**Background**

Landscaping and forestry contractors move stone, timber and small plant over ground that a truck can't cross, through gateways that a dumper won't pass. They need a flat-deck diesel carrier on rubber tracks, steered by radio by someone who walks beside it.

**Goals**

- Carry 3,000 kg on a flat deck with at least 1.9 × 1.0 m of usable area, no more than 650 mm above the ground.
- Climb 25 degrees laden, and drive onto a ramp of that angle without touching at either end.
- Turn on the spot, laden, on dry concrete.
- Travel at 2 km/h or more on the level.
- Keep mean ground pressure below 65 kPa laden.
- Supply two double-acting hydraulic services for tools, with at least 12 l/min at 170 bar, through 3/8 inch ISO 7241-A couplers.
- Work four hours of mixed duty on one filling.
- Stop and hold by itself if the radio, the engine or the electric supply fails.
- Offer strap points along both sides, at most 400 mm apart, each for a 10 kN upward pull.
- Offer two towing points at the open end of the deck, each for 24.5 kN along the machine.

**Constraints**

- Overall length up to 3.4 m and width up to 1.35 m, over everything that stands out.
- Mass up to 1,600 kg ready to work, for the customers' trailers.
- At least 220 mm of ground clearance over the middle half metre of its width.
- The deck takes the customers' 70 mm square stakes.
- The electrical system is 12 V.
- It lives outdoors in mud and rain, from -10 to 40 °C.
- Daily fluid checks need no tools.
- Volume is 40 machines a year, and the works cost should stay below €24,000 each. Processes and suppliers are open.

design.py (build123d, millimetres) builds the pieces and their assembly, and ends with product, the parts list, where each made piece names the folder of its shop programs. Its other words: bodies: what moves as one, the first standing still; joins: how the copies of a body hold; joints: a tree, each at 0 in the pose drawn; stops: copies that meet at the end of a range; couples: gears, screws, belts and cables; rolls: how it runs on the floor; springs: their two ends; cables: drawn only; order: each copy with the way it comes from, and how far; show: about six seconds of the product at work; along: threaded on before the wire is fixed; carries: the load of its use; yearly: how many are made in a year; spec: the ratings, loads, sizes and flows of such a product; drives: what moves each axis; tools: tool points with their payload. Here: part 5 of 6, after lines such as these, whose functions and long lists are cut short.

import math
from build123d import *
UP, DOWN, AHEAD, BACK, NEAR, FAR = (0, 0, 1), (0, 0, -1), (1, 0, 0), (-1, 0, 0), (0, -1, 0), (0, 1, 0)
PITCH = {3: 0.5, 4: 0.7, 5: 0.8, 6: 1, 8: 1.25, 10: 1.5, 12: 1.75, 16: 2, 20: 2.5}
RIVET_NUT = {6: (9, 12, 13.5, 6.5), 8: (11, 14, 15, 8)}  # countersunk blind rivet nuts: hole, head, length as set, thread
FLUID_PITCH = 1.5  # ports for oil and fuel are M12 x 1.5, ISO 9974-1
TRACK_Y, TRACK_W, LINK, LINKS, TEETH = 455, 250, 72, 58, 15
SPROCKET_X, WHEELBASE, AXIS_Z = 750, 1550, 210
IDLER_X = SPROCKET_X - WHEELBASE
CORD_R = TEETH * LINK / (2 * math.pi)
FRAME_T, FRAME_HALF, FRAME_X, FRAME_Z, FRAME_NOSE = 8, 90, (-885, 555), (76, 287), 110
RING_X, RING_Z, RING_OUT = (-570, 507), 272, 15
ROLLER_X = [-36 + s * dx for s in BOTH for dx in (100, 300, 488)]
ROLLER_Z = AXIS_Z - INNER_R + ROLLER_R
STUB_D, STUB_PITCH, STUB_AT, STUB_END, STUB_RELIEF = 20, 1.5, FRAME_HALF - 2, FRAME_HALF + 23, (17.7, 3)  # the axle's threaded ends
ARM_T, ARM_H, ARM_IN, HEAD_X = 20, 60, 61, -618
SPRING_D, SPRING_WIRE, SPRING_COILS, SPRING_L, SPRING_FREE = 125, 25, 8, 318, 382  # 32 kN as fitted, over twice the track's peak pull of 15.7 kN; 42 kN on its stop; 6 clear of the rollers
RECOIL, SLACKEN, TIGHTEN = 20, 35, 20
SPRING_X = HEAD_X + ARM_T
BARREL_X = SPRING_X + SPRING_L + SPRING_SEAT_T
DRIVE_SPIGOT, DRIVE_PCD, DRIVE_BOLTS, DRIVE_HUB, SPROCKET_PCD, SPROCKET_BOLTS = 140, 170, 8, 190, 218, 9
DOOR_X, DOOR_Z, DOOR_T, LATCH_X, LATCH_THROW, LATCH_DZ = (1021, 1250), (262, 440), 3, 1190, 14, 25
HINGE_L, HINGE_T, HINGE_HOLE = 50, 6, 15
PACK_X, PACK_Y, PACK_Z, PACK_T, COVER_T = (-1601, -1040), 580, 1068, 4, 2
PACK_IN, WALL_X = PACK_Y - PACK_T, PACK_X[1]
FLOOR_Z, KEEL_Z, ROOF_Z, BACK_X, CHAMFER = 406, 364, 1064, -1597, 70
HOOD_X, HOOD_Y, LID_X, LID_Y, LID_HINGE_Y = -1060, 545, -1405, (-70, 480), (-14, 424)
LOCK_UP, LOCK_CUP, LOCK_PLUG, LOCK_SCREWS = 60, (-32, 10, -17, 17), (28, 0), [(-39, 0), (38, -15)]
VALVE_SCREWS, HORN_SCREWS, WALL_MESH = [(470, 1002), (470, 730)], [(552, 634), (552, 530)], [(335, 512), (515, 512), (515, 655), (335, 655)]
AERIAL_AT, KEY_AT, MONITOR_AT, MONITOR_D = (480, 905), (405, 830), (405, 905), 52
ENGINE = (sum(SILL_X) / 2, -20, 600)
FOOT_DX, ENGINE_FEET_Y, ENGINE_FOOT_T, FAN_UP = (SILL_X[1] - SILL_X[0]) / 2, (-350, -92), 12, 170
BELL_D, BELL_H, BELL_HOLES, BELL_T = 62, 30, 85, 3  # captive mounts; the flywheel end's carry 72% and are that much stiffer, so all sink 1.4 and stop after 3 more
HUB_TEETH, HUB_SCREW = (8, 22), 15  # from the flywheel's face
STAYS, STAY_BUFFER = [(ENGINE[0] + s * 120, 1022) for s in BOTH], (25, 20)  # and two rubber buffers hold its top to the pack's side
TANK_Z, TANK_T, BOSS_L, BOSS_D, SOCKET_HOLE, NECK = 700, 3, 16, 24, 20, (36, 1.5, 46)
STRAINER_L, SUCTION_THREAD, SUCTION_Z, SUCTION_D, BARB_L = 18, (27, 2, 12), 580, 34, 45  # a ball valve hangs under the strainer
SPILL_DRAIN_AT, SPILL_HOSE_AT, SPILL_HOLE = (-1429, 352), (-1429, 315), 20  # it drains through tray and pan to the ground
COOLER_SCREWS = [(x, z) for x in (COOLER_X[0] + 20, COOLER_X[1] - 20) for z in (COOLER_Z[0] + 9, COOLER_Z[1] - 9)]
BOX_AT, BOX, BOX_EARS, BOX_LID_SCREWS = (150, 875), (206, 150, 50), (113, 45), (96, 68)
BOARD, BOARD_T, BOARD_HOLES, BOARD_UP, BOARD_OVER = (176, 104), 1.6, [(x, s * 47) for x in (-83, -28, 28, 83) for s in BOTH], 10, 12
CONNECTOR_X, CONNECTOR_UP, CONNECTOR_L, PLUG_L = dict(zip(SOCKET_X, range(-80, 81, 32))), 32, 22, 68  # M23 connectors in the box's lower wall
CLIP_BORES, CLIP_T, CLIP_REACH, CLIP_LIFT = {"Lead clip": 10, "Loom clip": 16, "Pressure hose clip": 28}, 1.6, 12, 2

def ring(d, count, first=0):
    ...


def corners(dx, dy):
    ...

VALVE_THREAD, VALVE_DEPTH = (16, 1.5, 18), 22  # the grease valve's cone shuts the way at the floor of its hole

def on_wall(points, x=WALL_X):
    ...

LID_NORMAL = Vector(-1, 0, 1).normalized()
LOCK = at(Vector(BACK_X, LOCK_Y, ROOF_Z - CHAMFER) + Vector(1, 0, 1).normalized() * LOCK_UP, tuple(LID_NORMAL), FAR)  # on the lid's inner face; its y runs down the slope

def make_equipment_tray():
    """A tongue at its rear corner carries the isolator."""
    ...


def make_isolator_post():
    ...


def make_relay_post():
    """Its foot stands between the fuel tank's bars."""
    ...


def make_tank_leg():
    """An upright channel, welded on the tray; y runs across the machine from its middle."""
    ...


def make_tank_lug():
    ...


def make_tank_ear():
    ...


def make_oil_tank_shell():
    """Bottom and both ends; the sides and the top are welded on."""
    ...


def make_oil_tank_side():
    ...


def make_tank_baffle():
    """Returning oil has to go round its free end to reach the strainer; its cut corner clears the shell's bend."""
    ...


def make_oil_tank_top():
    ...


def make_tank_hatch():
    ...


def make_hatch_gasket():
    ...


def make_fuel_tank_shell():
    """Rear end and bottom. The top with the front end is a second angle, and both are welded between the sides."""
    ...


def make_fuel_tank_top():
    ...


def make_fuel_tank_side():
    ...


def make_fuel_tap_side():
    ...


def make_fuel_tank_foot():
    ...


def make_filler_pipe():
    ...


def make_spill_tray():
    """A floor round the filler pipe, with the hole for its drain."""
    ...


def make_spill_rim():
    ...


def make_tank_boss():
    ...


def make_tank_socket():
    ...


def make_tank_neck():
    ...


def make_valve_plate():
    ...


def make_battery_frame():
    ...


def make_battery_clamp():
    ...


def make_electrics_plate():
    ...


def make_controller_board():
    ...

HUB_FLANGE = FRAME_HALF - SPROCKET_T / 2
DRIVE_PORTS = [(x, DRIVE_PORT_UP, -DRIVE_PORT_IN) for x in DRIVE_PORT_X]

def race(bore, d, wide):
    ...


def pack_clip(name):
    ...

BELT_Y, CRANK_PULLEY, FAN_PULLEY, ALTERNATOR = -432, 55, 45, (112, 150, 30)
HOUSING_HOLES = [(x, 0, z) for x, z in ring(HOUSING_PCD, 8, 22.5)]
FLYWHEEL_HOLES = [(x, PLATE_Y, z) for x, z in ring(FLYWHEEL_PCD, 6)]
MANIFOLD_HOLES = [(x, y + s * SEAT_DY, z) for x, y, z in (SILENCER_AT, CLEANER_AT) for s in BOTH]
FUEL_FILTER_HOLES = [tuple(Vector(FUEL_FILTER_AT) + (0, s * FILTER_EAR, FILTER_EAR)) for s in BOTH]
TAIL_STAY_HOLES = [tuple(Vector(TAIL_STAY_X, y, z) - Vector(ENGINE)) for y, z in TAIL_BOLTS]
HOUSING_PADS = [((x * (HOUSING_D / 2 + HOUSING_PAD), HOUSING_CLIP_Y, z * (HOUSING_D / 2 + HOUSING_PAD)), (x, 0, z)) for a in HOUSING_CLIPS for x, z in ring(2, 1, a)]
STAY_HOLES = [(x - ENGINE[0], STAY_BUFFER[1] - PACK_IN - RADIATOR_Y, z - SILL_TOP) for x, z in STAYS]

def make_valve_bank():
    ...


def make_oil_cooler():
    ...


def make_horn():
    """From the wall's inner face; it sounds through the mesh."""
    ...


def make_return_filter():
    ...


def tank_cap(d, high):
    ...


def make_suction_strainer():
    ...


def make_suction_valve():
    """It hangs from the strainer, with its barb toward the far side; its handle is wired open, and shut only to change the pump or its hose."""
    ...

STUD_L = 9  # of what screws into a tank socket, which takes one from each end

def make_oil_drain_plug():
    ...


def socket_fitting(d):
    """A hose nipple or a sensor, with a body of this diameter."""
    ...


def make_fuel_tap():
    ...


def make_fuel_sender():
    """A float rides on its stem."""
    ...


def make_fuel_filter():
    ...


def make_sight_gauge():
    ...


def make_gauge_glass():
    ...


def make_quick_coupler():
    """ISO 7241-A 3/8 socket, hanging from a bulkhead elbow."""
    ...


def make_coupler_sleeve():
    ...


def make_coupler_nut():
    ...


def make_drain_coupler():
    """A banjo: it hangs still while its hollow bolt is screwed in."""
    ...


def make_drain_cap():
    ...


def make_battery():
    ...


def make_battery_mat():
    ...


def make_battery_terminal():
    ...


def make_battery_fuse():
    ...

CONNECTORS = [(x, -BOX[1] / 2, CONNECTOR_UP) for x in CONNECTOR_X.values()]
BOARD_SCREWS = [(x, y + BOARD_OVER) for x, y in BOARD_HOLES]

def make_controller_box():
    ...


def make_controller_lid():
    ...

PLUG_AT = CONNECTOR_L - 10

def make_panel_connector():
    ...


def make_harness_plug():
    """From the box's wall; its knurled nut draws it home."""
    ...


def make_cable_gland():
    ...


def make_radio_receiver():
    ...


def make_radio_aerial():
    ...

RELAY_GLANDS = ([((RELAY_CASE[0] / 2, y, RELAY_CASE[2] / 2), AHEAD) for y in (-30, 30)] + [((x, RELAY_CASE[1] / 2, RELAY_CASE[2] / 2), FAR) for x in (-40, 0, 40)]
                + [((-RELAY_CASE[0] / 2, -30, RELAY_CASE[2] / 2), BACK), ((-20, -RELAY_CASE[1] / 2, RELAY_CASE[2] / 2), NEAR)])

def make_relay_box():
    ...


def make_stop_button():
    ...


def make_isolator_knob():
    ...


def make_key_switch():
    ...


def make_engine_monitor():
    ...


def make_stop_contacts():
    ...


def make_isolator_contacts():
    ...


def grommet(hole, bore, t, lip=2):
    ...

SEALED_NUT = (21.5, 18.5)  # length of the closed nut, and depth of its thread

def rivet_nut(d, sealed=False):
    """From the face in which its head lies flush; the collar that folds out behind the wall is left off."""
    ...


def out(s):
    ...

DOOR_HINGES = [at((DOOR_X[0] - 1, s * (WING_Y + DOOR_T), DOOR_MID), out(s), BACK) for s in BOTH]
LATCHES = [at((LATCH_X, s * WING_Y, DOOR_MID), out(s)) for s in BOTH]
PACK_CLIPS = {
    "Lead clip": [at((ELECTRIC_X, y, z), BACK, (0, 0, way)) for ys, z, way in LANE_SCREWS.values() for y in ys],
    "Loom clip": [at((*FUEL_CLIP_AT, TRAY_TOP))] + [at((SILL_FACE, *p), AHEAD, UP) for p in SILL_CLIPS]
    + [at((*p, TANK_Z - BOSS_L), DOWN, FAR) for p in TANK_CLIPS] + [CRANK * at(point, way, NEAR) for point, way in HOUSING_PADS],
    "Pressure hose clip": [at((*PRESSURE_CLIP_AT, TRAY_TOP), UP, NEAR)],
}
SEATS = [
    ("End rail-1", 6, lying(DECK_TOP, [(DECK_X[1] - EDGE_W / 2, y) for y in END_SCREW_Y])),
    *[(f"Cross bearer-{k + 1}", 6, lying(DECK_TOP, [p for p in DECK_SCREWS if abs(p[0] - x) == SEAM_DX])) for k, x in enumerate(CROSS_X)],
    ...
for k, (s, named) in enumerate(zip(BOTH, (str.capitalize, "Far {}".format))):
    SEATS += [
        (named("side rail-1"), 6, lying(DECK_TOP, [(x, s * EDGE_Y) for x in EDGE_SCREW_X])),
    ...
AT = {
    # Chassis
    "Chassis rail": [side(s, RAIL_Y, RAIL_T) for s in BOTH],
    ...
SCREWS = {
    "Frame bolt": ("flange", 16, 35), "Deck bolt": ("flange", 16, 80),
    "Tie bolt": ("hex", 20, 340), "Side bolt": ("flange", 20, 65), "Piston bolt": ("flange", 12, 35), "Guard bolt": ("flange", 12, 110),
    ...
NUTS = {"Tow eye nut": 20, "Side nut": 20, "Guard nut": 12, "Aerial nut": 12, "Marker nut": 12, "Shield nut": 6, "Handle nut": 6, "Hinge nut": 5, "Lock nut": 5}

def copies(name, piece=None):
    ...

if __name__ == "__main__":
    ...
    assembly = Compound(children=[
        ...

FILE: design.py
        *copies("Equipment tray", make_equipment_tray()),  # Equipment tray
        *copies("Tray bolt"),  # Tray bolt
        *copies("Tank leg", make_tank_leg()),  # Tank leg
        *copies("Tank lug", make_tank_lug()),  # Tank lug
        *copies("Leg bolt"),  # Leg bolt
        *copies("Oil tank shell", make_oil_tank_shell()),  # Oil tank shell
        *copies("Oil tank side", make_oil_tank_side()),  # Oil tank side
        *copies("Oil tank top", make_oil_tank_top()),  # Oil tank top
        *copies("Tank baffle", make_tank_baffle()),  # Tank baffle
        *copies("Tank ear", make_tank_ear()),  # Tank ear
        *copies("Hatch gasket", make_hatch_gasket()),  # Hatch gasket
        *copies("Tank hatch", make_tank_hatch()),  # Tank hatch
        *copies("Hatch screw"),  # Hatch screw
        *copies("Fuel tank shell", make_fuel_tank_shell()),  # Fuel tank shell
        *copies("Fuel tap side", make_fuel_tap_side()),  # Fuel tap side
        *copies("Fuel tank side", make_fuel_tank_side()),  # Fuel tank side
        *copies("Fuel tank top", make_fuel_tank_top()),  # Fuel tank top
        *copies("Fuel tank foot", make_fuel_tank_foot()),  # Fuel tank foot
        *copies("Fuel tank bolt"),  # Fuel tank bolt
        *copies("Filler pipe", make_filler_pipe()),  # Filler pipe
        *copies("Spill tray", make_spill_tray()),  # Spill tray
        *copies("Spill rim", make_spill_rim()),  # Spill rim
        *copies("Spill grommet", grommet(SPILL_HOLE, 10, PACK_T, 1.5)),  # Spill grommet
        *copies("Fuel sender", make_fuel_sender()),  # Fuel sender
        *copies("Tank boss", make_tank_boss()),  # Tank boss
        *copies("Tank socket", make_tank_socket()),  # Tank socket
        *copies("Tank neck", make_tank_neck()),  # Tank neck
        *copies("Suction strainer", make_suction_strainer()),  # Suction strainer
        *copies("Suction valve", make_suction_valve()),  # Suction valve
        *copies("Oil breather", tank_cap(48, 24)),  # Oil breather
        *copies("Oil filler cap", tank_cap(48, 20)),  # Oil filler cap
        *copies("Fuel cap", tank_cap(64, 28)),  # Fuel cap
        *copies("Fuel tap", make_fuel_tap()),  # Fuel tap
        *copies("Hose nipple", socket_fitting(15)),  # Hose nipple
        *copies("Oil temperature sensor", socket_fitting(13)),  # Oil temperature sensor
        *copies("Oil drain plug", make_oil_drain_plug()),  # Oil drain plug
        *copies("Return filter", make_return_filter()),  # Return filter
        *copies("Filter screw"),  # Filter screw
        *copies("Fuel filter", make_fuel_filter()),  # Fuel filter
        *copies("Fuel filter screw"),  # Fuel filter screw
        *copies("Sight gauge", make_sight_gauge()),  # Sight gauge
        *copies("Gauge glass", make_gauge_glass()),  # Gauge glass
        *copies("Gauge bolt"),  # Gauge bolt
        *copies("Drain coupler", make_drain_coupler()),  # Drain coupler
        *copies("Drain cap", make_drain_cap()),  # Drain cap
        *copies("Banjo bolt"),  # Banjo bolt
        *copies("Quick coupler", make_quick_coupler()),  # Quick coupler
        *copies("Coupler sleeve", make_coupler_sleeve()),  # Coupler sleeve
        *copies("Coupler nut", make_coupler_nut()),  # Coupler nut
        *copies("Valve plate", make_valve_plate()),  # Valve plate
        *copies("Valve bank", make_valve_bank()),  # Valve bank
        *copies("Valve bolt"),  # Valve bolt
        *copies("Oil cooler", make_oil_cooler()),  # Oil cooler
        *copies("Cooler screw"),  # Cooler screw
        *copies("Battery frame", make_battery_frame()),  # Battery frame
        *copies("Battery mat", make_battery_mat()),  # Battery mat
        *copies("Battery", make_battery()),  # Battery
        *copies("Battery clamp", make_battery_clamp()),  # Battery clamp
        *copies("Battery bolt"),  # Battery bolt
        *copies("Battery terminal", make_battery_terminal()),  # Battery terminal
        *copies("Battery fuse", make_battery_fuse()),  # Battery fuse
        *copies("Electrics plate", make_electrics_plate()),  # Electrics plate
        *copies("Electrics bolt"),  # Electrics bolt
        *copies("Controller box", make_controller_box()),  # Controller box
        *copies("Controller board", make_controller_board()),  # Controller board
        *copies("Board screw"),  # Board screw
        *copies("Controller lid", make_controller_lid()),  # Controller lid
        *copies("Controller lid screw"),  # Controller lid screw
        *copies("Panel connector", make_panel_connector()),  # Panel connector
        *copies("Harness plug", make_harness_plug()),  # Harness plug
        *copies("Cable gland", make_cable_gland()),  # Cable gland
        *copies("Radio receiver", make_radio_receiver()),  # Radio receiver
        *copies("Relay box", make_relay_box()),  # Relay box
        *copies("Relay post", make_relay_post()),  # Relay post
        *copies("Horn", make_horn()),  # Horn
        *copies("Case screw"),  # Case screw
        *copies("Radio aerial", make_radio_aerial()),  # Radio aerial
        *copies("Aerial nut"),  # Aerial nut
        *copies("Emergency stop button", make_stop_button()),  # Emergency stop button
        *copies("Emergency stop contacts", make_stop_contacts()),  # Emergency stop contacts
        *copies("Key switch", make_key_switch()),  # Key switch
        *copies("Key switch nut", race(22, 30, 7)),  # Key switch nut
        *copies("Engine monitor", make_engine_monitor()),  # Engine monitor
        *copies("Monitor nut", race(MONITOR_D, MONITOR_D + 10, 10)),  # Monitor nut
        *copies("Isolator post", make_isolator_post()),  # Isolator post
        *copies("Isolator knob", make_isolator_knob()),  # Isolator knob
        *copies("Isolator contacts", make_isolator_contacts()),  # Isolator contacts
        *copies("Lead clip", pack_clip("Lead clip")),  # Lead clip
        *copies("Loom clip", pack_clip("Loom clip")),  # Loom clip
        *copies("Pressure hose clip", pack_clip("Pressure hose clip")),  # Pressure hose clip
        *copies("Loom screw"),  # Loom screw
        *copies("Rivet nut M6", rivet_nut(6)),  # Rivet nut M6
        *copies("Rivet nut M8", rivet_nut(8)),  # Rivet nut M8
        *copies("Sealed rivet nut", rivet_nut(6, True)),  # Sealed rivet nut
    ])


# ---------------------------------------------------------------- What each piece is

S355, S235, C45, CR_MO = "structural steel S355", "mild steel S235", "steel C45", "alloy steel 42CrMo4"
BLACK, RED, ORANGE, ZINC = "#1c1c1e paint", "#d2232a paint", "#f0581e paint", "zinc steel"


def made(material, finish, *names):
    return {n: {"folder": n.lower().replace(" ", "_"), "material": material, "finish": finish} for n in names}


def bought(name, material, finish, grams, *threads):
    return {"bought": name, "material": material, "finish": finish, "grams": grams, **({"threads": list(threads)} if threads else {})}


def male(d, z0, z1, pitch=None):
    return {"male": True, "d": d, "pitch": pitch or PITCH[d], "from": [0, 0, z0], "to": [0, 0, z1]}


def tapped(d, depth, points, axis=UP, pitch=None):
    return [{"male": False, "d": d, "pitch": pitch or PITCH[d], "from": list(p), "to": list(Vector(p) - Vector(axis) * depth)} for p in points]

def screw(name):
    kind, d, length = SCREWS[name]
    size, grams = f"M{d}x{length}", round(0.0062 * d * d * (length + 2.4 * d), 1)
    finish = "blackened steel" if name in ("Deck screw", "Side bolt", "Gauge bolt", "Banjo bolt") else ZINC
    if name in ("Gauge bolt", "Banjo bolt"):
        return bought(f"hollow bolt M{d} x {FLUID_PITCH} x {length} with bonded seals", "steel", finish, grams, male(d, 0, -length, FLUID_PITCH))
    if name == "Flywheel bolt":  # its grip is too short to keep its preload alone
        return bought(f"socket cap screw ISO 4762 {size}, class 10.9, precoated with thread lock DIN 267-27", "steel", finish, grams, male(d, 0, -length))
    if kind in ("sunk", "cap") and d < 16:
        return {"bought": f"{'ISO10642' if kind == 'sunk' else 'ISO4762'} {size}", "finish": finish}
    title = {"sunk": "countersunk socket screw ISO 10642 {}, thread lock", "hex": "hexagon bolt ISO 4014 {}, class 10.9, thread lock", "flange": "hex flange bolt DIN 6921 {}, class 10.9, serrated", "button": "flanged button screw ISO 7380-2 {}, thread lock"}[kind]
    return bought(title.format(size), "steel", finish, grams, male(d, min(-0.62 * d * (kind == "sunk"), 60 - length), -length))


TRAVEL_DRIVE = "travel drive, 2700 N m at the hub: two-speed axial piston motor 22/9 cm3, planetary gearbox, spring brake, counterbalance valve, 210 bar"
DIESEL = "diesel engine, 3 cylinders, 898 cm3, 16.1 kW, 56 N m, water-cooled, with 12 V starter, 40 A alternator (B+, IG, L, W), oil pressure switch, coolant sender and remote oil filler with dipstick"
GEAR_PUMP = "tandem gear pump 2 x 5 cm3, 210 bar, SAE A flange, 9-tooth spline"
HINGE, LATCH, RING = "torque hinge 50 x 50, 1.5 N m", "flush slide latch 76 x 34 with spring detent", "weld-on lashing ring 2.5 t"
LAMP, COUPLER, DRAIN = "LED lamp 12 V 9 W, IP67", "quick coupler ISO 7241-A 3/8 with bulkhead elbow M18 x 1.5", "drain coupler 1/4 on a banjo for M12, with cap"
LEVEL, STOP, ISOLATOR = "oil level gauge 206 mm", "latching mushroom emergency stop switch 22 mm, IP67, 2 NC", "battery isolator switch 12 V 250 A, two M10 studs with boots, and an auxiliary contact that opens first"
CASE_NAME, CAM_LOCK = "die-cast aluminium enclosure 206 x 150 x 54, IP67, with gasket and vent", "flush pull 92 x 44 with key cam lock and detent"
TAPER_30205, TAPER_32206 = "taper roller bearing 30205, 25 x 52 x 16.25, C0 33.5 kN", "taper roller bearing 32206, 30 x 62 x 21.25, C0 57 kN"
TRIM = "edge trim, rubber channel with steel clip core"
BELL_MOUNT = "captive bell mount 62 x 30 M10, holes 85 apart, with overload and rebound stop"
INSERTS = "inserts of 6 (supply, 20 A), 7 (relays), 19 (valves), 9 (lamps), 12 (radio) and 16 poles (engine), so that none fits another"

PIECES = {
    **made(S355, BLACK, "Chassis rail", "Rail cap", "Chassis tie", "Cross beam", "Beam flange", "Pack mount", "Belly strap", "Hitch plate", "Hitch rib", "Locker top", "Wing plate",
           "Outer plate", "Inner plate", "Frame top", "Frame end", "Drive rib", "Bulkhead", "Guide rail", "Track skid", "Frame pad", "Drive plate", "Yoke arm", "Yoke head", "Stop sleeve", "Spring seat",
           "Side rail", "Far side rail", "End rail", "Cross bearer", "Rear bearer", "Middle bearer", "Front bearer", "Stake pocket", "Pocket spacer", "Corner socket",
           "Guard sleeve", "Side sleeve", "Rear panel", "Middle panel", "Front panel", "Guard foot", "Pack sill", "Pack foot", "Pack runner", "Chassis brace", "Mount tie", "Pocket floor", "Rear sill"),
    **made(S235, BLACK, "Locker tub", "Far locker tub", "Hinge shim", "Grease cover", "Guard hoop", "Guard rail", "Guard wing", "Guard rung", "Pack side", "Far pack side", "Pack pan", "Pack wall",
           "Pack band", "Far pack band", "Rear rail", "Switch plate", "Equipment tray", "Isolator post", "Battery frame", "Tank leg", "Oil tank shell", "Oil tank side", "Oil tank top", "Fuel tank shell", "Fuel tank side",
           "Fuel tank top", "Tank boss", "Tank socket", "Tank neck", "Hose guard", "Relay post", "Tank lug", "Tank ear", "Tank baffle", "Fuel tap side", "Fuel tank foot", "Filler pipe",
           "Spill tray", "Spill rim"),
    **made(S235, RED, "Belly cover", "Locker door", "Side grille", "Wall cover", "Rear cover", "Hood", "Service lid"),
    **made(S235, ZINC, "Valve plate", "Battery clamp", "Electrics plate", "Pump adaptor", "Tank hatch"),
    **made("rubber NBR", "black rubber", "Hatch gasket"),
    **made("stainless steel 304", "stainless steel", "Heat shield", "Tail pipe", "Tail pipe stay"),
    **made(C45, BLACK, "Roller", "Deck cup"),
    **made(CR_MO, ZINC, "Roller axle", "Idler axle"),
    **made(C45, ZINC, "Adjuster barrel"),
    **made(C45, "chrome", "Roller spacer", "Idler spacer", "Adjuster piston"),
    **made("ductile iron", BLACK, "Idler"),
    **made("wear steel 450 HB", BLACK, "Sprocket"),
    **made("spring steel", BLACK, "Recoil spring"),
    **made("FR4", "green", "Controller board"),
    "Track belt": bought("endless rubber track belt 250 x 72 x 58, steel cord", "rubber NR", "black rubber", 76000),
    "Drive motor": bought(TRAVEL_DRIVE, "cast iron", BLACK, 12000, *tapped(12, 18, [(x, y, 0) for x, y in ring(DRIVE_PCD, DRIVE_BOLTS, 22.5)], DOWN), *tapped(14, 12, DRIVE_PORTS, FAR, 1.5)),
    "Drive hub": bought(TRAVEL_DRIVE, "steel", BLACK, 13000, *tapped(12, 16, [(x, y, HUB_FLANGE) for x, y in ring(SPROCKET_PCD, SPROCKET_BOLTS)])),
    "Roller bearing inner ring": bought(TAPER_30205, "bearing steel", "steel", 100),
    "Roller bearing outer ring": bought(TAPER_30205, "bearing steel", "steel", 52),
    "Idler bearing inner ring": bought(TAPER_32206, "bearing steel", "steel", 188),
    "Idler bearing outer ring": bought(TAPER_32206, "bearing steel", "steel", 92),
    "Roller shim": bought("bearing shim ring 25 x 30 x 0.5, steel, picked in steps of 0.05", "steel", "steel", 0.85),
    "Idler shim": bought("shim ring 30 x 42 x 0.5, steel, DIN 988, picked in steps of 0.05", "steel", "steel", 2.7),
    "Idler circlip": {**bought("shaft circlip DIN 471 30 x 1.5, groove 28.6 x 1.6", "spring steel", "blackened steel", 3.3), "flexible": True},
    "Roller seal": bought("rotary shaft seal 35 x 62 x 7, type AS", "rubber NBR", "black rubber", 26),
    "Idler seal": bought("rotary shaft seal 40 x 72 x 7, type AS", "rubber NBR", "black rubber", 36),
    "Roller nut": bought("serrated flange nut DIN 6923 M20 x 1.5, tightened to 200 N m", "steel", ZINC, 85, *tapped(STUB_D, STUB_D, [(0, 0, STUB_D)], pitch=STUB_PITCH)),
    "Fork pin": bought("spring pin ISO 8752 8 x 55", "spring steel", "blackened steel", 13),
    "Frame dowel": {"bought": "ISO2338 16x40"},
    "Rod seal": bought("hydraulic rod seal 50 x 60 x 7, polyurethane u-cup, 400 bar", "TPU", "blue plastic", 6),
    "Rod wiper": bought("rod wiper 50 x 58 x 4", "rubber NBR", "black rubber", 3),
    "Grease valve": bought("track adjuster valve M16 x 1.5 with grease nipple, cone seat and vent groove, 700 bar", "steel", ZINC, 55, male(VALVE_THREAD[0], 1, 2 - VALVE_THREAD[2], VALVE_THREAD[1])),
    "Hose elbow": bought("hose elbow 90 degrees with swivel nut and stud M14 x 1.5, 315 bar", "steel", ZINC, 95, male(14, 0, -10, 1.5)),
    "Hose clip": bought("rubber-lined steel clip for a hose bundle of 40, with a long foot for an M6 screw", "steel", "black rubber", 28),
    "Ring saddle": bought(RING, S355, BLACK, 180),
    "Lashing ring": bought(RING, "forged steel", ORANGE, 320),
    "Tow eye": bought("eye bolt M20, grade 8, 2.5 t", "forged steel", ORANGE, 680, male(20, 0, -36)),
    "Hinge fixed leaf": bought(HINGE, "zinc", BLACK, 60),
    "Hinge moving leaf": bought(HINGE, "zinc", BLACK, 49),
    "Latch body": bought(LATCH, "PA6-GF30", "black plastic", 35),
    "Latch bolt": bought(LATCH, "PA6-GF30", "black plastic", 10),
    "Lid lock body": bought(CAM_LOCK, "PA6-GF30", "black plastic", 38),
    "Lid lock cam": bought(CAM_LOCK, "steel", ZINC, 28),
    "Tie edge trim": bought(TRIM, "rubber EPDM", "black rubber", 55),
    "Rail edge trim": bought(TRIM, "rubber EPDM", "black rubber", 24),
    "Pan edge trim": bought(TRIM, "rubber EPDM", "black rubber", 22),
    "Rail grommet": bought("grommet 24 x 8 for 8 mm plate", "rubber EPDM", "black rubber", 8),
    "Handle": bought("bridge handle 116 mm", "PA6-GF30", "black plastic", 40),
    "Shield spacer": bought("spacer sleeve 6.6 x 12 x 10", "steel", ZINC, 6),
    "Lamp housing": bought(LAMP, "aluminium", BLACK, 260),
    "Lamp lens": bought(LAMP, "PC", "white plastic", 25),
    "Marker lamp": bought("LED marker lamp 12 V 1 W, IP67, M12 stud", "PC", "white plastic", 35, male(12, 0, -20)),
    "Engine block": bought(DIESEL, "cast iron", "#5a6470 paint", 55000, *tapped(10, 22, HOUSING_HOLES, FAR), *tapped(8, 16, MANIFOLD_HOLES), *tapped(6, 16, FUEL_FILTER_HOLES, BACK),
                           *tapped(8, 16, TAIL_STAY_HOLES, AHEAD), *[thread for point, way in HOUSING_PADS for thread in tapped(8, 16, [point], way)]),
    "Crankshaft": bought(DIESEL, "steel", "steel", 16000, *tapped(8, 16, FLYWHEEL_HOLES, FAR)),
    "Engine fan": bought(DIESEL, "PA6-GF30", "white plastic", 900),
    "Fan belt": bought(DIESEL, "rubber CR", "black rubber", 70),
    "Engine mount": bought(BELL_MOUNT + ", 45 Shore, 90 N/mm", "steel", ZINC, 230, *tapped(10, 14, [(0, 0, BELL_H)])),
    "Stiff engine mount": bought(BELL_MOUNT + ", 65 Shore, 240 N/mm", "steel", ZINC, 230, *tapped(10, 14, [(0, 0, BELL_H)])),
    "Flywheel plate": bought("flywheel drive plate 6.5 inch with toothed polymer element", "steel", ZINC, 1050),
    "Pump hub": bought("toothed coupling hub, 24 teeth, SAE A 9-tooth spline", "steel", "blackened steel", 880, *tapped(8, 14, [(22, 0, HUB_SCREW)], AHEAD)),
    "Hub set screw": {"bought": "ISO4026 M8x12"},
    "Pump body": bought(GEAR_PUMP, "aluminium", "aluminium", 5200),
    "Pump shaft": bought(GEAR_PUMP, "steel", "steel", 700),
    "Silencer": bought("exhaust silencer 100 x 270, with a slit socket for a 32 pipe", "stainless steel", "stainless steel", 3200),
    "Exhaust clamp": bought("stepped band clamp 35 to 32, 36 wide, with two M6 bolts", "stainless steel", "stainless steel", 90),
    "Intake boot": bought("air intake bellows 46 to 90, with its hose clip", "rubber EPDM", "black rubber", 40),
    "Radiator seal": bought("self-adhesive strip of soft EPDM foam 14 x 22, laid as a frame", "foam", "black rubber", 60),
    "Air cleaner": bought("dry air cleaner 112 x 260", "PP", "black plastic", 1100),
    "Radiator": bought("radiator 380 x 490 with fan shroud, two foot pins and two top lugs", "aluminium", "aluminium", 6500, *tapped(6, 20, STAY_HOLES, NEAR)),
    "Radiator bush": bought("radiator mounting bush 12 x 20, flange 36 x 8", "rubber EPDM", "black rubber", 11),
    "Radiator buffer": bought("rubber buffer mount 25 x 20 M6, stud and tapped hole, with steel plates", "steel", "black rubber", 28, male(6, 0, -18), *tapped(6, 7, [(0, 0, STAY_BUFFER[1])])),
    "Header tank": bought("coolant header tank 0.5 l with 0.9 bar cap", "aluminium", "aluminium", 520),
    "Valve bank": bought("valve bank, 4 proportional sections, relief 200 bar, unloader and speed valve, 10 coils 12 V 1.2 A", "cast iron", "#2a4a7a paint", 14500),
    "Oil cooler": bought("oil cooler 5 kW at 45 K, 60 l/min, with 2 bar bypass and guarded fan 12 V 90 W", "aluminium", "aluminium", 6200, *tapped(6, 14, [(x, PACK_IN, z) for x, z in COOLER_SCREWS], FAR)),
    "Oil temperature sensor": bought("oil temperature sensor M12 x 1.5, NTC, with bonded seal", "brass", "brass", 35, male(12, 0, -STUD_L, FLUID_PITCH)),
    "Hose nipple": bought("hose nipple M12 x 1.5 with bonded seal, for 1/4 hose", "steel", ZINC, 35, male(12, 0, -STUD_L, FLUID_PITCH)),
    "Return filter": bought("tank-top return filter 60 l/min, 10 micron, with 1.7 bar bypass and O-ring", "aluminium", "aluminium", 650),
    "Suction strainer": bought("suction strainer M36 x 1.5, 125 micron, with bonded seal and port M27 x 2", "steel", ZINC, 300, male(NECK[0], 0, -14, NECK[1]),
                               *tapped(SUCTION_THREAD[0], SUCTION_THREAD[2] + 2, [(0, 0, STRAINER_L)], pitch=SUCTION_THREAD[1])),
    "Suction valve": bought("ball valve DN20, stud M27 x 2 with seal, with a swivel elbow for 25 hose", "brass", "brass", 480, male(SUCTION_THREAD[0], 0, -SUCTION_THREAD[2], SUCTION_THREAD[1])),
    "Fuel sender": bought("fuel level sender 250, float and reed chain 10 to 180 ohm, M36 x 1.5 with seal", "stainless steel", "stainless steel", 220, male(NECK[0], 0, -14, NECK[1])),
    "Spill grommet": bought("grommet 20 x 10 for 4 mm plate", "rubber NBR", "black rubber", 2),
    "Oil breather": bought("tank breather M36 x 1.5, 10 micron, with splash guard", "PA6", "black plastic", 50, male(NECK[0], 0, -14, NECK[1])),
    "Oil filler cap": bought("sealed filler cap M36 x 1.5 with O-ring", "PA6", "black plastic", 40, male(NECK[0], 0, -14, NECK[1])),
    "Fuel cap": bought("vented fuel cap M36 x 1.5", "PA6", "green plastic", 55, male(NECK[0], 0, -14, NECK[1])),
    "Fuel tap": bought("fuel tap M12 x 1.5, 8 mm hose, with bonded seal", "brass", "brass", 60, male(12, 0, -12, FLUID_PITCH)),
    "Oil drain plug": bought("drain plug DIN 908 M12 x 1.5 with bonded seal", "steel", ZINC, 16, male(12, 0, -STUD_L, FLUID_PITCH)),
    "Fuel filter": bought("diesel filter with water trap", "aluminium", "aluminium", 320),
    "Sight gauge": bought(LEVEL, "aluminium", BLACK, 220),
    "Gauge glass": bought(LEVEL, "PA6", "#c8ccd0 plastic", 70),
    "Quick coupler": bought(COUPLER, "steel", ZINC, 520, male(18, 0, -30, 1.5)),
    "Coupler sleeve": bought(COUPLER, "aluminium", "#b01820 paint", 50),
    "Coupler nut": bought("bulkhead lock nut M18 x 1.5", "steel", ZINC, 14, *tapped(18, 7, [(0, 0, 7)], pitch=1.5)),
    "Drain coupler": bought(DRAIN, "steel", "blackened steel", 120),
    "Drain cap": bought(DRAIN, "PVC", "red plastic", 8),
    "Battery": bought("starter battery 12 V 60 Ah, lead-acid, case L2", "PP", "dark grey plastic", 15000),
    "Battery mat": bought("battery mat L2, EPDM foam 3 mm", "foam", "black rubber", 20),
    "Battery terminal": bought("battery post clamp, earth", "brass", "brass", 60),
    "Battery fuse": bought("battery post clamp with fuse 200 A 32 V and cover", "brass", "red plastic", 130),
    "Controller box": bought(CASE_NAME, "aluminium", "aluminium", 620, *tapped(4, 14, [(x, y, BOX[2]) for x, y in corners(*BOX_LID_SCREWS)]),
                             *tapped(3, 8, [(x, y, BOARD_UP) for x, y in BOARD_SCREWS]), *tapped(20, 4, CONNECTORS, NEAR, 1.5)),
    "Controller lid": bought("lid of the " + CASE_NAME, "aluminium", "aluminium", 300),
    "Panel connector": bought("keyed panel connector M23, IP67, stud M20 x 1.5 with O-ring, with a tail to its plug on the board; " + INSERTS, "zinc", "chrome", 45,
                              male(20, 0, -6, 1.5), male(23, PLUG_AT - 2, CONNECTOR_L, 1)),
    "Harness plug": bought("keyed cable plug M23, IP67; " + INSERTS, "zinc", "chrome", 70, *tapped(23, CONNECTOR_L - PLUG_AT, [(0, 0, PLUG_AT)], DOWN, 1)),
    **{name: bought(f"rubber-lined steel clip DIN 3016, {bore} x 20, for an M8 screw", "steel", "black rubber", 8 + bore // 2) for name, bore in CLIP_BORES.items()},
    "Cable gland": bought("cable gland M20 x 1.5, IP68", "PA6", "black plastic", 12, male(20, 0, -6, 1.5)),
    "Radio receiver": bought("radio remote control receiver 12 V 3 W, CAN, with two-channel stop relay", "PA6-GF30", "yellow plastic", 550),
    "Radio aerial": bought("puck aerial 433 MHz, M12 stud", "ASA", "black plastic", 45, male(12, 0, -16)),
    "Relay box": bought("fuse and relay box 12 V, IP66: main 60 A, starter 30 A, glow 40 A, fan, key and stop relays", "PA6-GF30", "black plastic", 520,
                        *[thread for point, axis in RELAY_GLANDS for thread in tapped(20, 8, [point], axis, 1.5)]),
    "Emergency stop button": bought(STOP, "PA6", "red plastic", 28, male(22, 0, -14, 1.5)),
    "Emergency stop contacts": bought("contact block 2 NC for the " + STOP, "PA6", "grey plastic", 32, *tapped(22, 13, [(0, 0, 0)], DOWN, 1.5)),
    "Key switch": bought("ignition key switch 22 mm, 12 V 10 A, IP67", "zinc", "chrome", 70, male(22, 0, -16, 1.5)),
    "Key switch nut": bought("ring nut M22 x 1.5", "brass", "brass", 14, *tapped(22, 7, [(0, 0, 7)], pitch=1.5)),
    "Engine monitor": bought("engine monitor 52 mm, CAN, 12 V 1 W, IP67: hour meter, fuel gauge with its sender's input, and reserve, oil, temperature and charge warnings", "PA6-GF30", "black plastic", 95, male(MONITOR_D, 0, -24, 2)),
    "Monitor nut": bought("ring nut M52 x 2", "PA6-GF30", "black plastic", 10, *tapped(MONITOR_D, 10, [(0, 0, 10)], pitch=2)),
    "Horn": bought("warning horn 12 V 1 A, 102 dB, IP67, on its bracket", "steel", BLACK, 480, *tapped(8, 14, on_wall(HORN_SCREWS, 0), AHEAD)),
    "Isolator knob": bought(ISOLATOR, "PA6", "red plastic", 40, male(22, 0, -14, 1.5)),
    "Isolator contacts": bought("body of the " + ISOLATOR, "PA6", "black plastic", 260, *tapped(22, 13, [(0, 0, 0)], DOWN, 1.5)),
    **{f"Rivet nut M{d}": bought(f"countersunk blind rivet nut M{d}, knurled", "steel", ZINC, round(0.0022 * hole * hole * length, 1), *tapped(d, thread, [(0, 0, thread - length)]))
       for d, (hole, _, length, thread) in RIVET_NUT.items()},
    "Sealed rivet nut": bought("closed countersunk blind rivet nut M6, knurled, with seal under the head", "steel", ZINC, 6, *tapped(6, SEALED_NUT[1] - 7, [(0, 0, -7)])),
    **{name: screw(name) for name in SCREWS},
    **{name: bought(f"serrated flange nut DIN 6923 M{d}", "steel", ZINC, round(0.014 * d ** 3, 1), *tapped(d, d, [(0, 0, d)])) for name, d in NUTS.items()},
}


def every(*names):
    return [f"{n}-{k + 1}" for n in names for k in range(len(AT[n]))]


def part(name, k, of):
    """The k-th of so many equal shares of a piece's copies."""
    names = every(name)
    return names[k * len(names) // of:(k + 1) * len(names) // of]


def half(k, *names):
    """The copies on the near (0) or far (1) side."""
    return [c for n in names for c in part(n, k, 2)]


def one(k, name):
    return half(k, name)[0]


def some(name, *numbers):
    return [f"{name}-{n}" for n in numbers]


SIDES = ((0, -1, "near"), (1, 1, "far"))
ROLLERS = len(AT["Roller"])
TUBS, SIDE_RAILS, BANDS, PACK_SIDES = [[f"{name.capitalize()}-1", f"Far {name}-1"] for name in ("locker tub", "side rail", "pack band", "pack side")]
BEARERS, PANELS, SILLS = ("Rear bearer", "Middle bearer", "Front bearer"), every("Rear panel", "Middle panel", "Front panel"), every("Rear sill", "Pack sill")
RIVET_HOSTS = {f"Rivet nut M{d}-{k + 1}": host for d in RIVET_NUT for k, host in enumerate(host for host, thread, places in SEATS if thread == d for _ in places)}


def rivet_nuts(*hosts):
    return [nut for nut, host in RIVET_HOSTS.items() if host in hosts]


# ---------------------------------------------------------------- Joins; MAG fillet welds, but plug welds on the guide rails, and those on yokes and guide rails are dressed flush

def join(how, first, *others):
    return [[a, b, how] for a in first for group in others for b in group]


def paired(how, first, second):
    return [[a, b, how] for a, b in zip(first, second)]


JOINS = []
for k, s, _ in SIDES:
    rail, plates = half(k, "Chassis rail"), half(k, "Inner plate", "Outer plate")
    JOINS += join("weld", rail, half(k, "Rail cap", "Pack mount", "Locker top"), every("Chassis tie", "Chassis brace", "Mount tie", "Cross beam", "Belly strap", "Hitch plate", "Hitch rib"), [TUBS[k]])
    JOINS += paired("weld", every("Cross beam"), half(k, "Beam flange"))
    JOINS += join("weld", half(k, "Wing plate", "Locker top"), [TUBS[k]])
    JOINS += join("weld", plates, half(k, "Frame top", "Frame end", "Bulkhead"))
    JOINS += join("weld", plates[:1], half(k, "Guide rail")[:2], half(k, "Frame pad", "Drive plate")) + join("weld", plates[1:], half(k, "Guide rail")[2:], half(k, "Ring saddle"))
    JOINS += join("weld", half(k, "Drive rib"), half(k, "Drive plate", "Frame end"))
    JOINS += join("weld", half(k, "Frame top"), half(k, "Track skid", "Frame end", "Bulkhead", "Frame pad", "Drive plate", "Ring saddle")) + join("weld", half(k, "Yoke head"), half(k, "Yoke arm", "Stop sleeve"))
    JOINS += join("weld", [SIDE_RAILS[k]], every("Cross bearer"), half(k, "Pocket spacer", "Corner socket", "Guard sleeve", "Side sleeve")) + join("weld", every("End rail"), half(k, "Corner socket", "Front bearer"))
    JOINS += paired("weld", half(k, *BEARERS) + half(k, *BEARERS[:2]), every("Cross bearer") + every("Cross bearer")[1:])
    JOINS += join("weld", half(k, "Guard wing") + every("Guard hoop"), half(k, "Guard foot", "Guard rung")) + join("weld", every("Guard hoop"), half(k, "Guard wing", "Guard rail"))
    JOINS += join("weld", [PACK_SIDES[k]], every("Pack pan", "Pack wall"), SILLS, [BANDS[k]]) + join("weld", [BANDS[k]], every("Rear rail", "Pack wall"))
    JOINS += join("weld", half(k, "Pack runner"), half(k, "Pack foot"), SILLS) + join("weld", every("Pack pan"), half(k, "Pack foot"))
JOINS += paired("press", every("Fork pin"), every("Yoke arm")) + [pair for k, _, _ in SIDES for pair in paired("press", half(k, "Frame dowel"), half(k, "Frame pad", "Drive plate"))]
JOINS += paired("weld", every("Stake pocket", "Corner socket"), every("Pocket floor"))
JOINS += paired("weld", every("Stake pocket"), every("Pocket spacer")) + join("weld", ["Pack pan-1"], ["Rear sill-1", "Pack wall-1"])
JOINS += join("weld", ["Hitch plate-1"], every("Hitch rib")) + join("weld", ["Switch plate-1"], [BANDS[1], "Rear rail-1"])
OIL_SOCKETS, FUEL_SOCKETS, KEEL_SOCKET, SPILL_SOCKET = every("Tank socket")[:8], some("Tank socket", 9, 10), ["Tank socket-11"], ["Tank socket-12"]
TANK_SIDES = {"Oil": every("Oil tank side"), "Fuel": every("Fuel tap side", "Fuel tank side")}
for tank, sides in TANK_SIDES.items():
    JOINS += join("weld", every(f"{tank} tank shell", f"{tank} tank top"), sides) + join("weld", every(f"{tank} tank shell"), every(f"{tank} tank top"))
JOINS += join("weld", ["Oil tank shell-1"], every("Tank boss")[:8], OIL_SOCKETS, ["Tank neck-1"], every("Tank lug", "Tank ear", "Tank baffle")) + join("weld", ["Oil tank side-1"], every("Tank boss")[8:])
JOINS += join("weld", ["Oil tank top-1"], some("Tank neck", 2, 3)) + join("weld", ["Pack pan-1"], KEEL_SOCKET) + join("weld", ["Equipment tray-1"], every("Battery frame", "Isolator post", "Relay post", "Tank leg"))
JOINS += join("weld", ["Fuel tap side-1"], FUEL_SOCKETS) + join("weld", ["Fuel tank shell-1"], every("Fuel tank foot")) + join("weld", ["Filler pipe-1"], ["Fuel tank top-1", "Tank neck-4"])
JOINS += join("weld", ["Spill tray-1"], every("Filler pipe", "Spill rim"), SPILL_SOCKET) + [["Fuel tank top-1", "Tank neck-5", "weld"], ["Tail pipe-1", "Tail pipe stay-1", "weld"]]
JOINS += join("clamp", ["Exhaust clamp-1"], every("Silencer", "Tail pipe")) + [["Air cleaner-1", "Intake boot-1", "clamp"], ["Radiator seal-1", "Pack side-1", "glue"]]
JOINS += paired("crimp", RIVET_HOSTS, RIVET_HOSTS.values()) + join("crimp", every("Sealed rivet nut"), ["Oil tank top-1"])  # upset behind the wall with a setting tool
JOINS += paired("press", every("Rod seal"), every("Adjuster barrel"))  # squeezed in its groove
JOINS += join("clamp", every("Battery terminal", "Battery fuse"), ["Battery-1"])
JOINS += paired("glue", every("Lamp housing"), every("Lamp lens"))  # sealed by the lamp's maker
for wheel in ("Roller", "Idler"):
    for k in range(len(AT[wheel])):
        share = (k, len(AT[wheel]))
        JOINS += join("press", part(wheel, *share), part(f"{wheel} bearing outer ring", *share), part(f"{wheel} seal", *share))
        JOINS += join("press", part(f"{wheel} axle", *share), part(f"{wheel} spacer", *share))
JOINS += [pair for k, _, _ in SIDES for pair in join("snap", half(k, "Idler axle"), half(k, "Idler circlip"))]  # each springs into its groove and grips its floor


# ---------------------------------------------------------------- Bodies and joints

def hinge(name, on, moves, point, axis=FAR, **more):
    return {"name": name, "type": "hinge", "on": on, "moves": moves, "at": list(point), "axis": list(axis), **more}


def slide(name, on, moves, point, axis, travel, **more):
    return {**hinge(name, on, moves, point, axis, range=list(travel), **more), "type": "slide"}


def stop(joint, value, *between):
    return {"joint": joint, "at": value, "between": list(between)}


BODIES, JOINTS, STOPS, COUPLES, SPRINGS, DRIVES = {"frame": []}, [], [], [], [], []
TRACK_SPEED = round(math.degrees(2.5e6 / 3600 / CORD_R))
for k, s, which in SIDES:
    y, belt, sprocket = s * TRACK_Y, one(k, "Track belt"), one(k, "Sprocket")
    BODIES[f"{which} sprocket"] = half(k, "Drive hub", "Sprocket", "Sprocket screw")
    BODIES[f"{which} adjuster"] = half(k, "Adjuster barrel", "Spring seat", "Tie bolt", "Rod seal", "Rod wiper", "Grease valve")
    BODIES[f"{which} yoke"] = half(k, "Yoke head", "Yoke arm", "Recoil spring", "Stop sleeve", "Idler axle", "Idler shim", "Idler bearing inner ring", "Idler spacer", "Idler circlip", "Fork pin")
    BODIES[f"{which} idler"] = half(k, "Idler", "Idler bearing outer ring", "Idler seal")
    BODIES[f"{which} door"] = half(k, "Locker door", "Latch body", "Latch screw") + part("Hinge moving leaf", k, 4) + part("Hinge screw", k, 4)[:2] + part("Hinge nut", 4 + k, 6)
    BODIES[f"{which} latch"] = half(k, "Latch bolt")
    leaves = [f"Hinge fixed leaf-{k + 1}", f"Hinge moving leaf-{k + 1}"]
    JOINTS += [
        hinge(f"{which} track", "frame", f"{which} sprocket", (SPROCKET_X, y, AXIS_Z)),
        slide(f"{which} adjust", "frame", f"{which} adjuster", (BARREL_X, y, AXIS_Z), AHEAD, (0, SLACKEN), holds_by="load"),  # grease behind a check ball holds it, and it runs 20 further out as the track stretches
        slide(f"{which} recoil", f"{which} adjuster", f"{which} yoke", (HEAD_X, y, AXIS_Z), AHEAD, (0, RECOIL)),
        hinge(f"{which} idler", f"{which} yoke", f"{which} idler", (IDLER_X, y, AXIS_Z)),
        slide(f"{which} latch", f"{which} door", f"{which} latch", LATCHES[k].position, BACK, (0, LATCH_THROW), holds_by=half(k, "Latch body", "Latch bolt")),
        hinge(f"{which} door", "frame", f"{which} door", (DOOR_HINGES[k] * Pos(0, 0, HINGE_T)).position, (0, 0, s), range=[0, 180], after={f"{which} latch": LATCH_THROW}, holds_by=leaves),
    ]
    STOPS += [stop(f"{which} adjust", 0, one(k, "Idler"), belt), stop(f"{which} adjust", SLACKEN, *half(k, "Adjuster barrel", "Adjuster piston")),
              stop(f"{which} recoil", 0, *half(k, "Yoke head", "Tie bolt")), stop(f"{which} recoil", RECOIL, *half(k, "Stop sleeve", "Adjuster barrel")),
              stop(f"{which} latch", 0, *half(k, "Latch bolt", "Latch body")), stop(f"{which} latch", LATCH_THROW, *half(k, "Latch bolt", "Latch body")),
              stop(f"{which} door", 0, *half(k, "Locker door", "Wing plate")), stop(f"{which} door", 180, *leaves)]
    SPRINGS.append({"copy": one(k, "Recoil spring"), "from": [f"{which} adjuster", [SPRING_X + SPRING_L, y, AXIS_Z]], "to": [f"{which} yoke", [SPRING_X, y, AXIS_Z]]})
    COUPLES.append({"follows": f"{which} idler", "drive": f"{which} track", "between": [one(k, "Idler"), sprocket], "belt": belt})
    # 22 cm3 through 44:1 is 968 cm3 a turn: at 88% that is 2,400 N m at 180 bar and 2,700 N m at the relief's 200 bar; a laden turn on dry concrete asks 2,320. Full speed is in the 9 cm3 range.
    DRIVES.append({"joint": f"{which} track", "by": half(k, "Drive motor", "Drive hub"), "rated": 2400, "peak": 2700, "speed": TRACK_SPEED, "brake": True})
    for i, lashing in enumerate(half(k, "Lashing ring")):
        name = f"{which} ring {i + 1}"
        BODIES[name] = [lashing]
        JOINTS.append(hinge(name, "frame", name, (RING_X[i], s * (TRACK_Y + FRAME_HALF + RING_OUT), RING_Z), (s, 0, 0), slack=True))
    for i, x in enumerate(ROLLER_X):
        name, share = f"{which} roller {i + 1}", (k * len(ROLLER_X) + i, ROLLERS)
        BODIES[name] = [c for n in ("Roller", "Roller bearing outer ring", "Roller seal") for c in part(n, *share)]
        JOINTS.append(hinge(name, "frame", name, (x, y, ROLLER_Z)))
        COUPLES.append({"follows": name, "drive": f"{which} track", "between": [BODIES[name][0], sprocket], "belt": belt})

BODIES["crankshaft"] = every("Crankshaft", "Flywheel plate", "Flywheel bolt", "Pump hub", "Hub set screw", "Pump shaft")
BODIES["fan"] = every("Engine fan")
BODIES["lid"] = [*every("Service lid", "Lid lock body", "Lock screw", "Lock nut"), *some("Hinge moving leaf", 3, 4), *some("Hinge screw", 9, 10, 13, 14), *some("Hinge nut", 1, 2, 5, 6)]
BODIES["lock"] = every("Lid lock cam")
LOCK_PAIR, LOCK_TURN = every("Lid lock body", "Lid lock cam"), 90
JOINTS += [hinge("crankshaft", "frame", "crankshaft", ENGINE), hinge("fan", "frame", "fan", Vector(ENGINE) + (0, BELT_Y, FAN_UP)),
           hinge("lid", "frame", "lid", (LID_X, LID_HINGE_Y[0], ROOF_Z + COVER_T + HINGE_T), range=[0, 180], after={"lock": LOCK_TURN}, holds_by=["Hinge fixed leaf-3", "Hinge moving leaf-3"]),
           hinge("lock", "lid", "lock", (LOCK * Pos(*LOCK_PLUG, 0)).position, -LID_NORMAL, range=[0, LOCK_TURN], holds_by=LOCK_PAIR)]
STOPS += [stop("lid", 0, "Service lid-1", "Rear rail-1"), stop("lid", 180, "Hinge fixed leaf-3", "Hinge moving leaf-3"), stop("lock", 0, *LOCK_PAIR), stop("lock", LOCK_TURN, *LOCK_PAIR)]
COUPLES.append({"follows": "fan", "drive": "crankshaft", "between": ["Engine fan-1", "Crankshaft-1"], "belt": "Fan belt-1"})
DRIVES.append({"joint": "crankshaft", "by": ["Engine block-1", "Crankshaft-1"], "rated": 48, "peak": 56, "speed": 3200 * 6})


# ---------------------------------------------------------------- Order of assembly

def put(names, way=UP, travel=300):
    return [{"put": [names] if isinstance(names, str) else names, "from": list(way), "travel": travel}]


def lead(names, *path):
    return [{"put": [names] if isinstance(names, str) else names, "path": [list(move) for move in path]}]


def group(name, steps):
    return [{"group": name, "steps": steps}]


def first(name):
    return [{"put": [name]}]


def axial(names, travel=None):
    """Screws, nuts, rings and sleeves go on along their own axes, one step for each direction."""
    steps = {}
    for copy in every(names) if isinstance(names, str) else names:
        name, number = copy.rsplit("-", 1)
        way = tuple(round(v, 3) + 0 for v in Plane(AT[name][int(number) - 1]).z_dir)
        steps.setdefault((way, travel or (SCREWS[name][2] + 5 if name in SCREWS else 45)), []).append(copy)
    return [step for (way, far), members in steps.items() for step in put(members, way, far)]


def wheel_steps(wheel, k):
    def mine(name):
        return part(f"{wheel} {name}", k, len(AT[wheel]))

    steps = first(f"{wheel}-{k + 1}") + put(mine("axle"), FAR, 220) + axial(mine("shim") if wheel == "Roller" else [], 80)
    for e in (0, 1):
        steps += axial([mine("bearing inner ring")[e], mine("bearing outer ring")[e]], 80)
    steps += axial(mine("seal"), 60) + axial(mine("spacer"), 60)
    if wheel == "Idler":
        steps += axial(mine("shim")) + axial(mine("circlip"))
    return group(f"{wheel.lower()} {k + 1}", steps)


def track_unit(k, s, which):
    guides, rollers = half(k, "Guide rail"), range(k * len(ROLLER_X), (k + 1) * len(ROLLER_X))
    steps = group(f"{which} inner side", first(one(k, "Inner plate")) + put(guides[:2], out(s)) + put(half(k, "Frame pad", "Drive plate"), out(-s)))
    steps += group(f"{which} outer side", first(one(k, "Outer plate")) + put(guides[2:], out(-s)))
    steps += [step for i in rollers for step in wheel_steps("Roller", i)] + wheel_steps("Idler", k)
    steps += group(f"{which} cylinder", first(one(k, "Adjuster barrel")) + put(half(k, "Rod seal"), AHEAD, 30) + put(half(k, "Rod wiper"), AHEAD, 30)
                   + put(half(k, "Adjuster piston"), AHEAD, 100) + axial(half(k, "Grease valve")))
    steps += group(f"{which} tensioner", first(one(k, "Yoke head")) + put(half(k, "Yoke arm"), BACK) + put(half(k, "Stop sleeve"), AHEAD) + put(half(k, "Recoil spring"), AHEAD, 400)
                   + put(half(k, "Spring seat"), AHEAD) + put(f"@{which} cylinder", AHEAD) + axial(half(k, "Tie bolt"), 560) + put(f"@idler {k + 1}", BACK) + axial(half(k, "Fork pin"), 70))
    unit = first(f"@{which} inner side") + put(half(k, "Bulkhead", "Frame end"), out(s)) + put(f"@{which} outer side", out(s)) + put(half(k, "Frame top")) + put(half(k, "Track skid"))
    unit += put(half(k, "Drive rib"), AHEAD) + put(half(k, "Ring saddle", "Lashing ring"), out(s))
    unit += put(f"@{which} tensioner", BACK, 900) + axial(half(k, "Piston bolt"))
    for i in rollers:
        unit += put(f"@roller {i + 1}", DOWN, 150)
    unit += axial(half(k, "Roller nut")) + axial(half(k, "Frame dowel")) + put(half(k, "Drive motor", "Drive hub"), out(s)) + axial(half(k, "Drive screw")) + put(half(k, "Sprocket"), out(s)) + axial(half(k, "Sprocket screw"))
    return steps + group(f"{which} track unit", unit + axial(half(k, "Hose elbow")) + put(half(k, "Grease cover"), out(s)) + axial(half(k, "Grease cover screw")))


def tank_steps(tank, inside=()):
    near, far = TANK_SIDES[tank]
    return [*first(f"{tank} tank shell-1"), *inside, *put(near, NEAR), *put(far, FAR), *put(f"{tank} tank top-1")]


def clipped(name, *numbers):
    """These copies of a clip go on with their screws."""
    before = sum(len(PACK_CLIPS[other]) for other in list(PACK_CLIPS)[:list(PACK_CLIPS).index(name)])
    return axial(some(name, *numbers), 30) + axial(some("Loom screw", *[before + n for n in numbers]))


def trimmed(*names):
    """Edge trim is pressed on round its window, for which "wound" stands."""
    return [{"put": [copy], "in_place": "wound"} for copy in every(*names)]


# Chassis weldment
ORDER = first("Chassis rail-1") + put(every("Chassis tie", "Mount tie", "Belly strap"), FAR) + put("Chassis brace-1", FAR, 600) + put("Chassis rail-2", FAR) + put(every("Cross beam"), DOWN) + put(every("Rail cap", "Pack mount"))
ORDER += put(every("Hitch rib"), AHEAD) + put("Hitch plate-1", AHEAD)
for k, s, which in SIDES:
    ORDER += put(half(k, "Beam flange"), out(s)) + put(TUBS[k], out(s)) + put(half(k, "Locker top"), out(s), 400) + put(half(k, "Wing plate"), out(s))
ORDER += axial(rivet_nuts(*TUBS)) + trimmed("Tie edge trim", "Rail edge trim") + put("Rail grommet-1", FAR, 40) + put("Rail grommet-2", NEAR, 40) + axial("Tow eye") + axial("Tow eye nut")
ORDER += axial("Marker lamp", 150)
for k, s, _ in SIDES:
    ORDER += lead(half(k, "Marker nut"), (-100, 0, 0), (0, 0, -70), (0, s * 150, 0))

for k, s, which in SIDES:
    ORDER += track_unit(k, s, which) + put(f"@{which} track unit", out(s)) + axial(half(k, "Frame bolt"))
    ORDER += group(f"{which} hose guard", first(one(k, "Hose guard")) + axial(rivet_nuts(one(k, "Hose guard")))) + lead(f"@{which} hose guard", (0, 0, 60), (0, s * 10, 0), (0, 0, 250))
    ORDER += axial(half(k, "Hose guard bolt")) + [{"put": half(k, "Track belt"), "in_place": "wound"}]
ORDER += put(every("Hose clip")) + axial("Clip screw")

# Units of the power pack
ORDER += group("engine", [{"put": every("Engine block", "Crankshaft", "Engine fan", "Fan belt")}] + axial("Flywheel plate") + axial("Flywheel bolt"))
ORDER += group("pump", [{"put": every("Pump body", "Pump shaft")}] + put("Pump adaptor-1", NEAR, 80) + axial("Pump bolt") + put("Pump hub-1", NEAR, 60) + axial("Hub set screw"))
ORDER += group("pump set", first("@engine") + put("@pump", FAR) + axial("Adaptor bolt") + put("Fuel filter-1", BACK) + axial("Fuel filter screw") + clipped("Loom clip", 6, 7, 8))
ORDER += group("tail pipe", first("Tail pipe-1") + put("Tail pipe stay-1", DOWN, 220)) + group("silencer", first("Silencer-1") + put("Exhaust clamp-1", DOWN, 40))
ORDER += group("valves", first("Valve plate-1") + put("Valve bank-1", BACK) + axial("Valve bolt"))

ORDER += group("radiator", first("Radiator-1") + axial("Radiator buffer"))
ORDER += group("fuel tank", tank_steps("Fuel") + axial(FUEL_SOCKETS + ["Filler pipe-1", "Tank neck-5"]) + put("Spill tray-1", UP, 60) + axial(["Tank neck-4"] + SPILL_SOCKET) + put("Spill rim-1", UP, 60)
               + put(every("Fuel tank foot"), DOWN) + axial(every("Fuel tap", "Fuel cap") + ["Hose nipple-5"]) + axial("Fuel sender", 270))
ORDER += group("oil tank", tank_steps("Oil", put("Tank baffle-1")) + axial(every("Tank boss", "Tank ear") + OIL_SOCKETS + every("Tank neck")[:3]) + put("Tank lug-1", DOWN) + axial("Sealed rivet nut")
               + axial("Suction strainer", 160) + axial("Suction valve") + axial(every("Hose nipple")[:3] + every("Oil temperature sensor", "Oil breather", "Oil filler cap")) + axial("Return filter", 170) + axial("Filter screw")
               + axial("Hatch gasket") + axial("Tank hatch") + axial("Hatch screw") + put("Header tank-1", NEAR) + axial("Header bolt") + clipped("Loom clip", 4, 5))
ORDER += group("relays", first("Relay box-1") + axial("Cable gland", 20))
ORDER += group("controller", first("Controller box-1") + axial("Controller board", 60) + axial("Board screw") + axial("Panel connector") + axial("Controller lid") + axial("Controller lid screw"))
ORDER += group("electrics", first("Electrics plate-1") + axial(rivet_nuts("Electrics plate-1")) + clipped("Lead clip", *range(1, 7))
               + put("@controller", BACK) + put("Radio receiver-1", BACK) + axial(every("Case screw")[:6]))
ORDER += group("tray", first("Equipment tray-1") + put(every("Battery frame", "Isolator post", "Relay post")) + put("Tank leg-1")
               + axial(rivet_nuts(*every("Equipment tray", "Relay post", "Tank leg"))) + axial("Isolator knob") + axial("Isolator contacts") + put("Battery mat-1")
               + clipped("Loom clip", 1) + clipped("Pressure hose clip", 1) + axial(["Spill grommet-1"], 20))
ORDER += group("wall cover", first("Wall cover-1") + axial("Handle") + axial("Handle screw") + axial("Handle nut")
               + axial("Shield screw") + put(every("Shield spacer"), BACK) + put("Heat shield-1", BACK) + axial("Shield nut"))
ORDER += group("hood", first("Hood-1") + put("Service lid-1") + put(some("Hinge fixed leaf", 3, 4) + some("Hinge moving leaf", 3, 4)) + axial(every("Hinge screw")[8:]) + axial(every("Hinge nut")[:8])
               + axial("Lid lock body") + axial("Lock screw") + axial("Lock nut") + put(every("Lid lock cam"), -LID_NORMAL, 40))

# The power pack is built up on a stand, then set on the chassis and bolted from below
PACK = first("Pack pan-1") + put(every("Pack foot") + KEEL_SOCKET) + put(every("Pack runner")) + put(SILLS) + put("Pack wall-1", AHEAD) + put(BANDS, BACK) + put("Rear rail-1", BACK)
PACK += put("Switch plate-1", AHEAD, 100) + put(PACK_SIDES[0], NEAR) + put(PACK_SIDES[1], FAR) + axial(rivet_nuts(*every("Pack wall", "Rear rail"), *SILLS, *BANDS, *PACK_SIDES)) + trimmed("Pan edge trim")
PACK += axial(every("Emergency stop button", "Radio aerial", "Key switch", "Engine monitor"), 60) + axial(every("Emergency stop contacts", "Aerial nut", "Key switch nut", "Monitor nut"))
PACK += lead(some("Loom clip", 2, 3), (20, 0, 0), (0, 0, 700)) + lead(some("Loom screw", 8, 9), (45, 0, 0), (0, 0, 700)) + axial(["Spill grommet-2"], 20) + lead("Radiator seal-1", (0, 70, 0), (0, 0, 650))
PACK += axial(["Hose nipple-4"] + every("Oil drain plug", "Radiator bush")) + lead("@radiator", (0, 0, 18), (0, 70, 0), (0, 0, 650)) + axial("Buffer screw")
PACK += lead(every("Engine mount", "Stiff engine mount"), (0, 0, 35), (-30, 0, 0), (0, 0, 650)) + axial("Mount bolt") + lead("@tray", (0, 0, 40), (0, -70, 0), (-600, 0, 0)) + axial("Tray bolt")
PACK += lead("@pump set", (0, 40, 0), (0, 0, 700)) + axial("Engine bolt") + lead("@tail pipe", (0, 0, 127), (300, 0, 0)) + axial("Stay bolt")
PACK += lead("@silencer", (0, 0, 92), (-40, 0, 0), (0, 0, 250)) + put("Air cleaner-1") + axial("Manifold bolt") + axial("Intake boot")
PACK += lead("@fuel tank", (0, 0, 15), (44, 0, 0), (0, -65, 0), (0, 0, 650))
PACK += lead(some("Fuel tank bolt", 1, 3), (0, 0, 260), (0, -50, 0), (-300, 0, 0)) + lead(some("Fuel tank bolt", 2, 4), (0, 0, 400), (0, -100, 0), (0, 0, 300)) + put("@relays", BACK) + axial(every("Case screw")[6:])
PACK += lead("Horn-1", (-70, 0, 0), (0, -70, 0), (0, 0, 600)) + lead("@valves", (0, -14, 0), (-70, 0, 0), (0, -56, 0), (0, 0, 450)) + lead("Oil cooler-1", (0, -20, 0), (20, 0, 0), (0, -48, 0), (0, 0, 400)) + axial("Cooler screw")
PACK += lead("@oil tank", (-2, 0, 0), (0, 0, 14), (-66, 0, 0), (0, 0, 650)) + axial("Wall screw") + axial("Leg bolt") + axial(every("Quick coupler", "Coupler sleeve")) + lead(every("Coupler nut"), (-100, 0, 0), (0, 0, 200))
PACK += axial(every("Drain coupler", "Drain cap")) + axial("Banjo bolt") + axial(every("Sight gauge", "Gauge glass")) + axial("Gauge bolt")
PACK += lead("Battery-1", (0, 0, 11), (-10, 0, 0), (0, 0, 19), (-300, 0, 0)) + lead(every("Battery clamp"), (0, 0, 30), (-200, 0, 0)) + axial("Battery bolt")
PACK += lead(every("Battery terminal", "Battery fuse"), (0, 0, 22), (-200, 0, 0))
PACK += lead("@electrics", (-15, 0, 0), (0, 0, 400)) + lead(every("Electrics bolt"), (-35, 0, 0), (0, 0, 400)) + lead(every("Harness plug"), (0, 0, -15), (-150, 0, 0))
PACK += put("@wall cover", AHEAD, 60) + axial("Wall cover screw") + put("Rear cover-1", BACK) + axial("Rear cover screw") + lead("@hood", (10, 0, 10), (0, 0, 300)) + axial("Hood screw")
PACK += put("Side grille-1", NEAR) + put("Side grille-2", FAR) + axial("Grille screw")
ORDER += group("power pack", PACK) + put("@power pack") + axial("Pack bolt", 150)
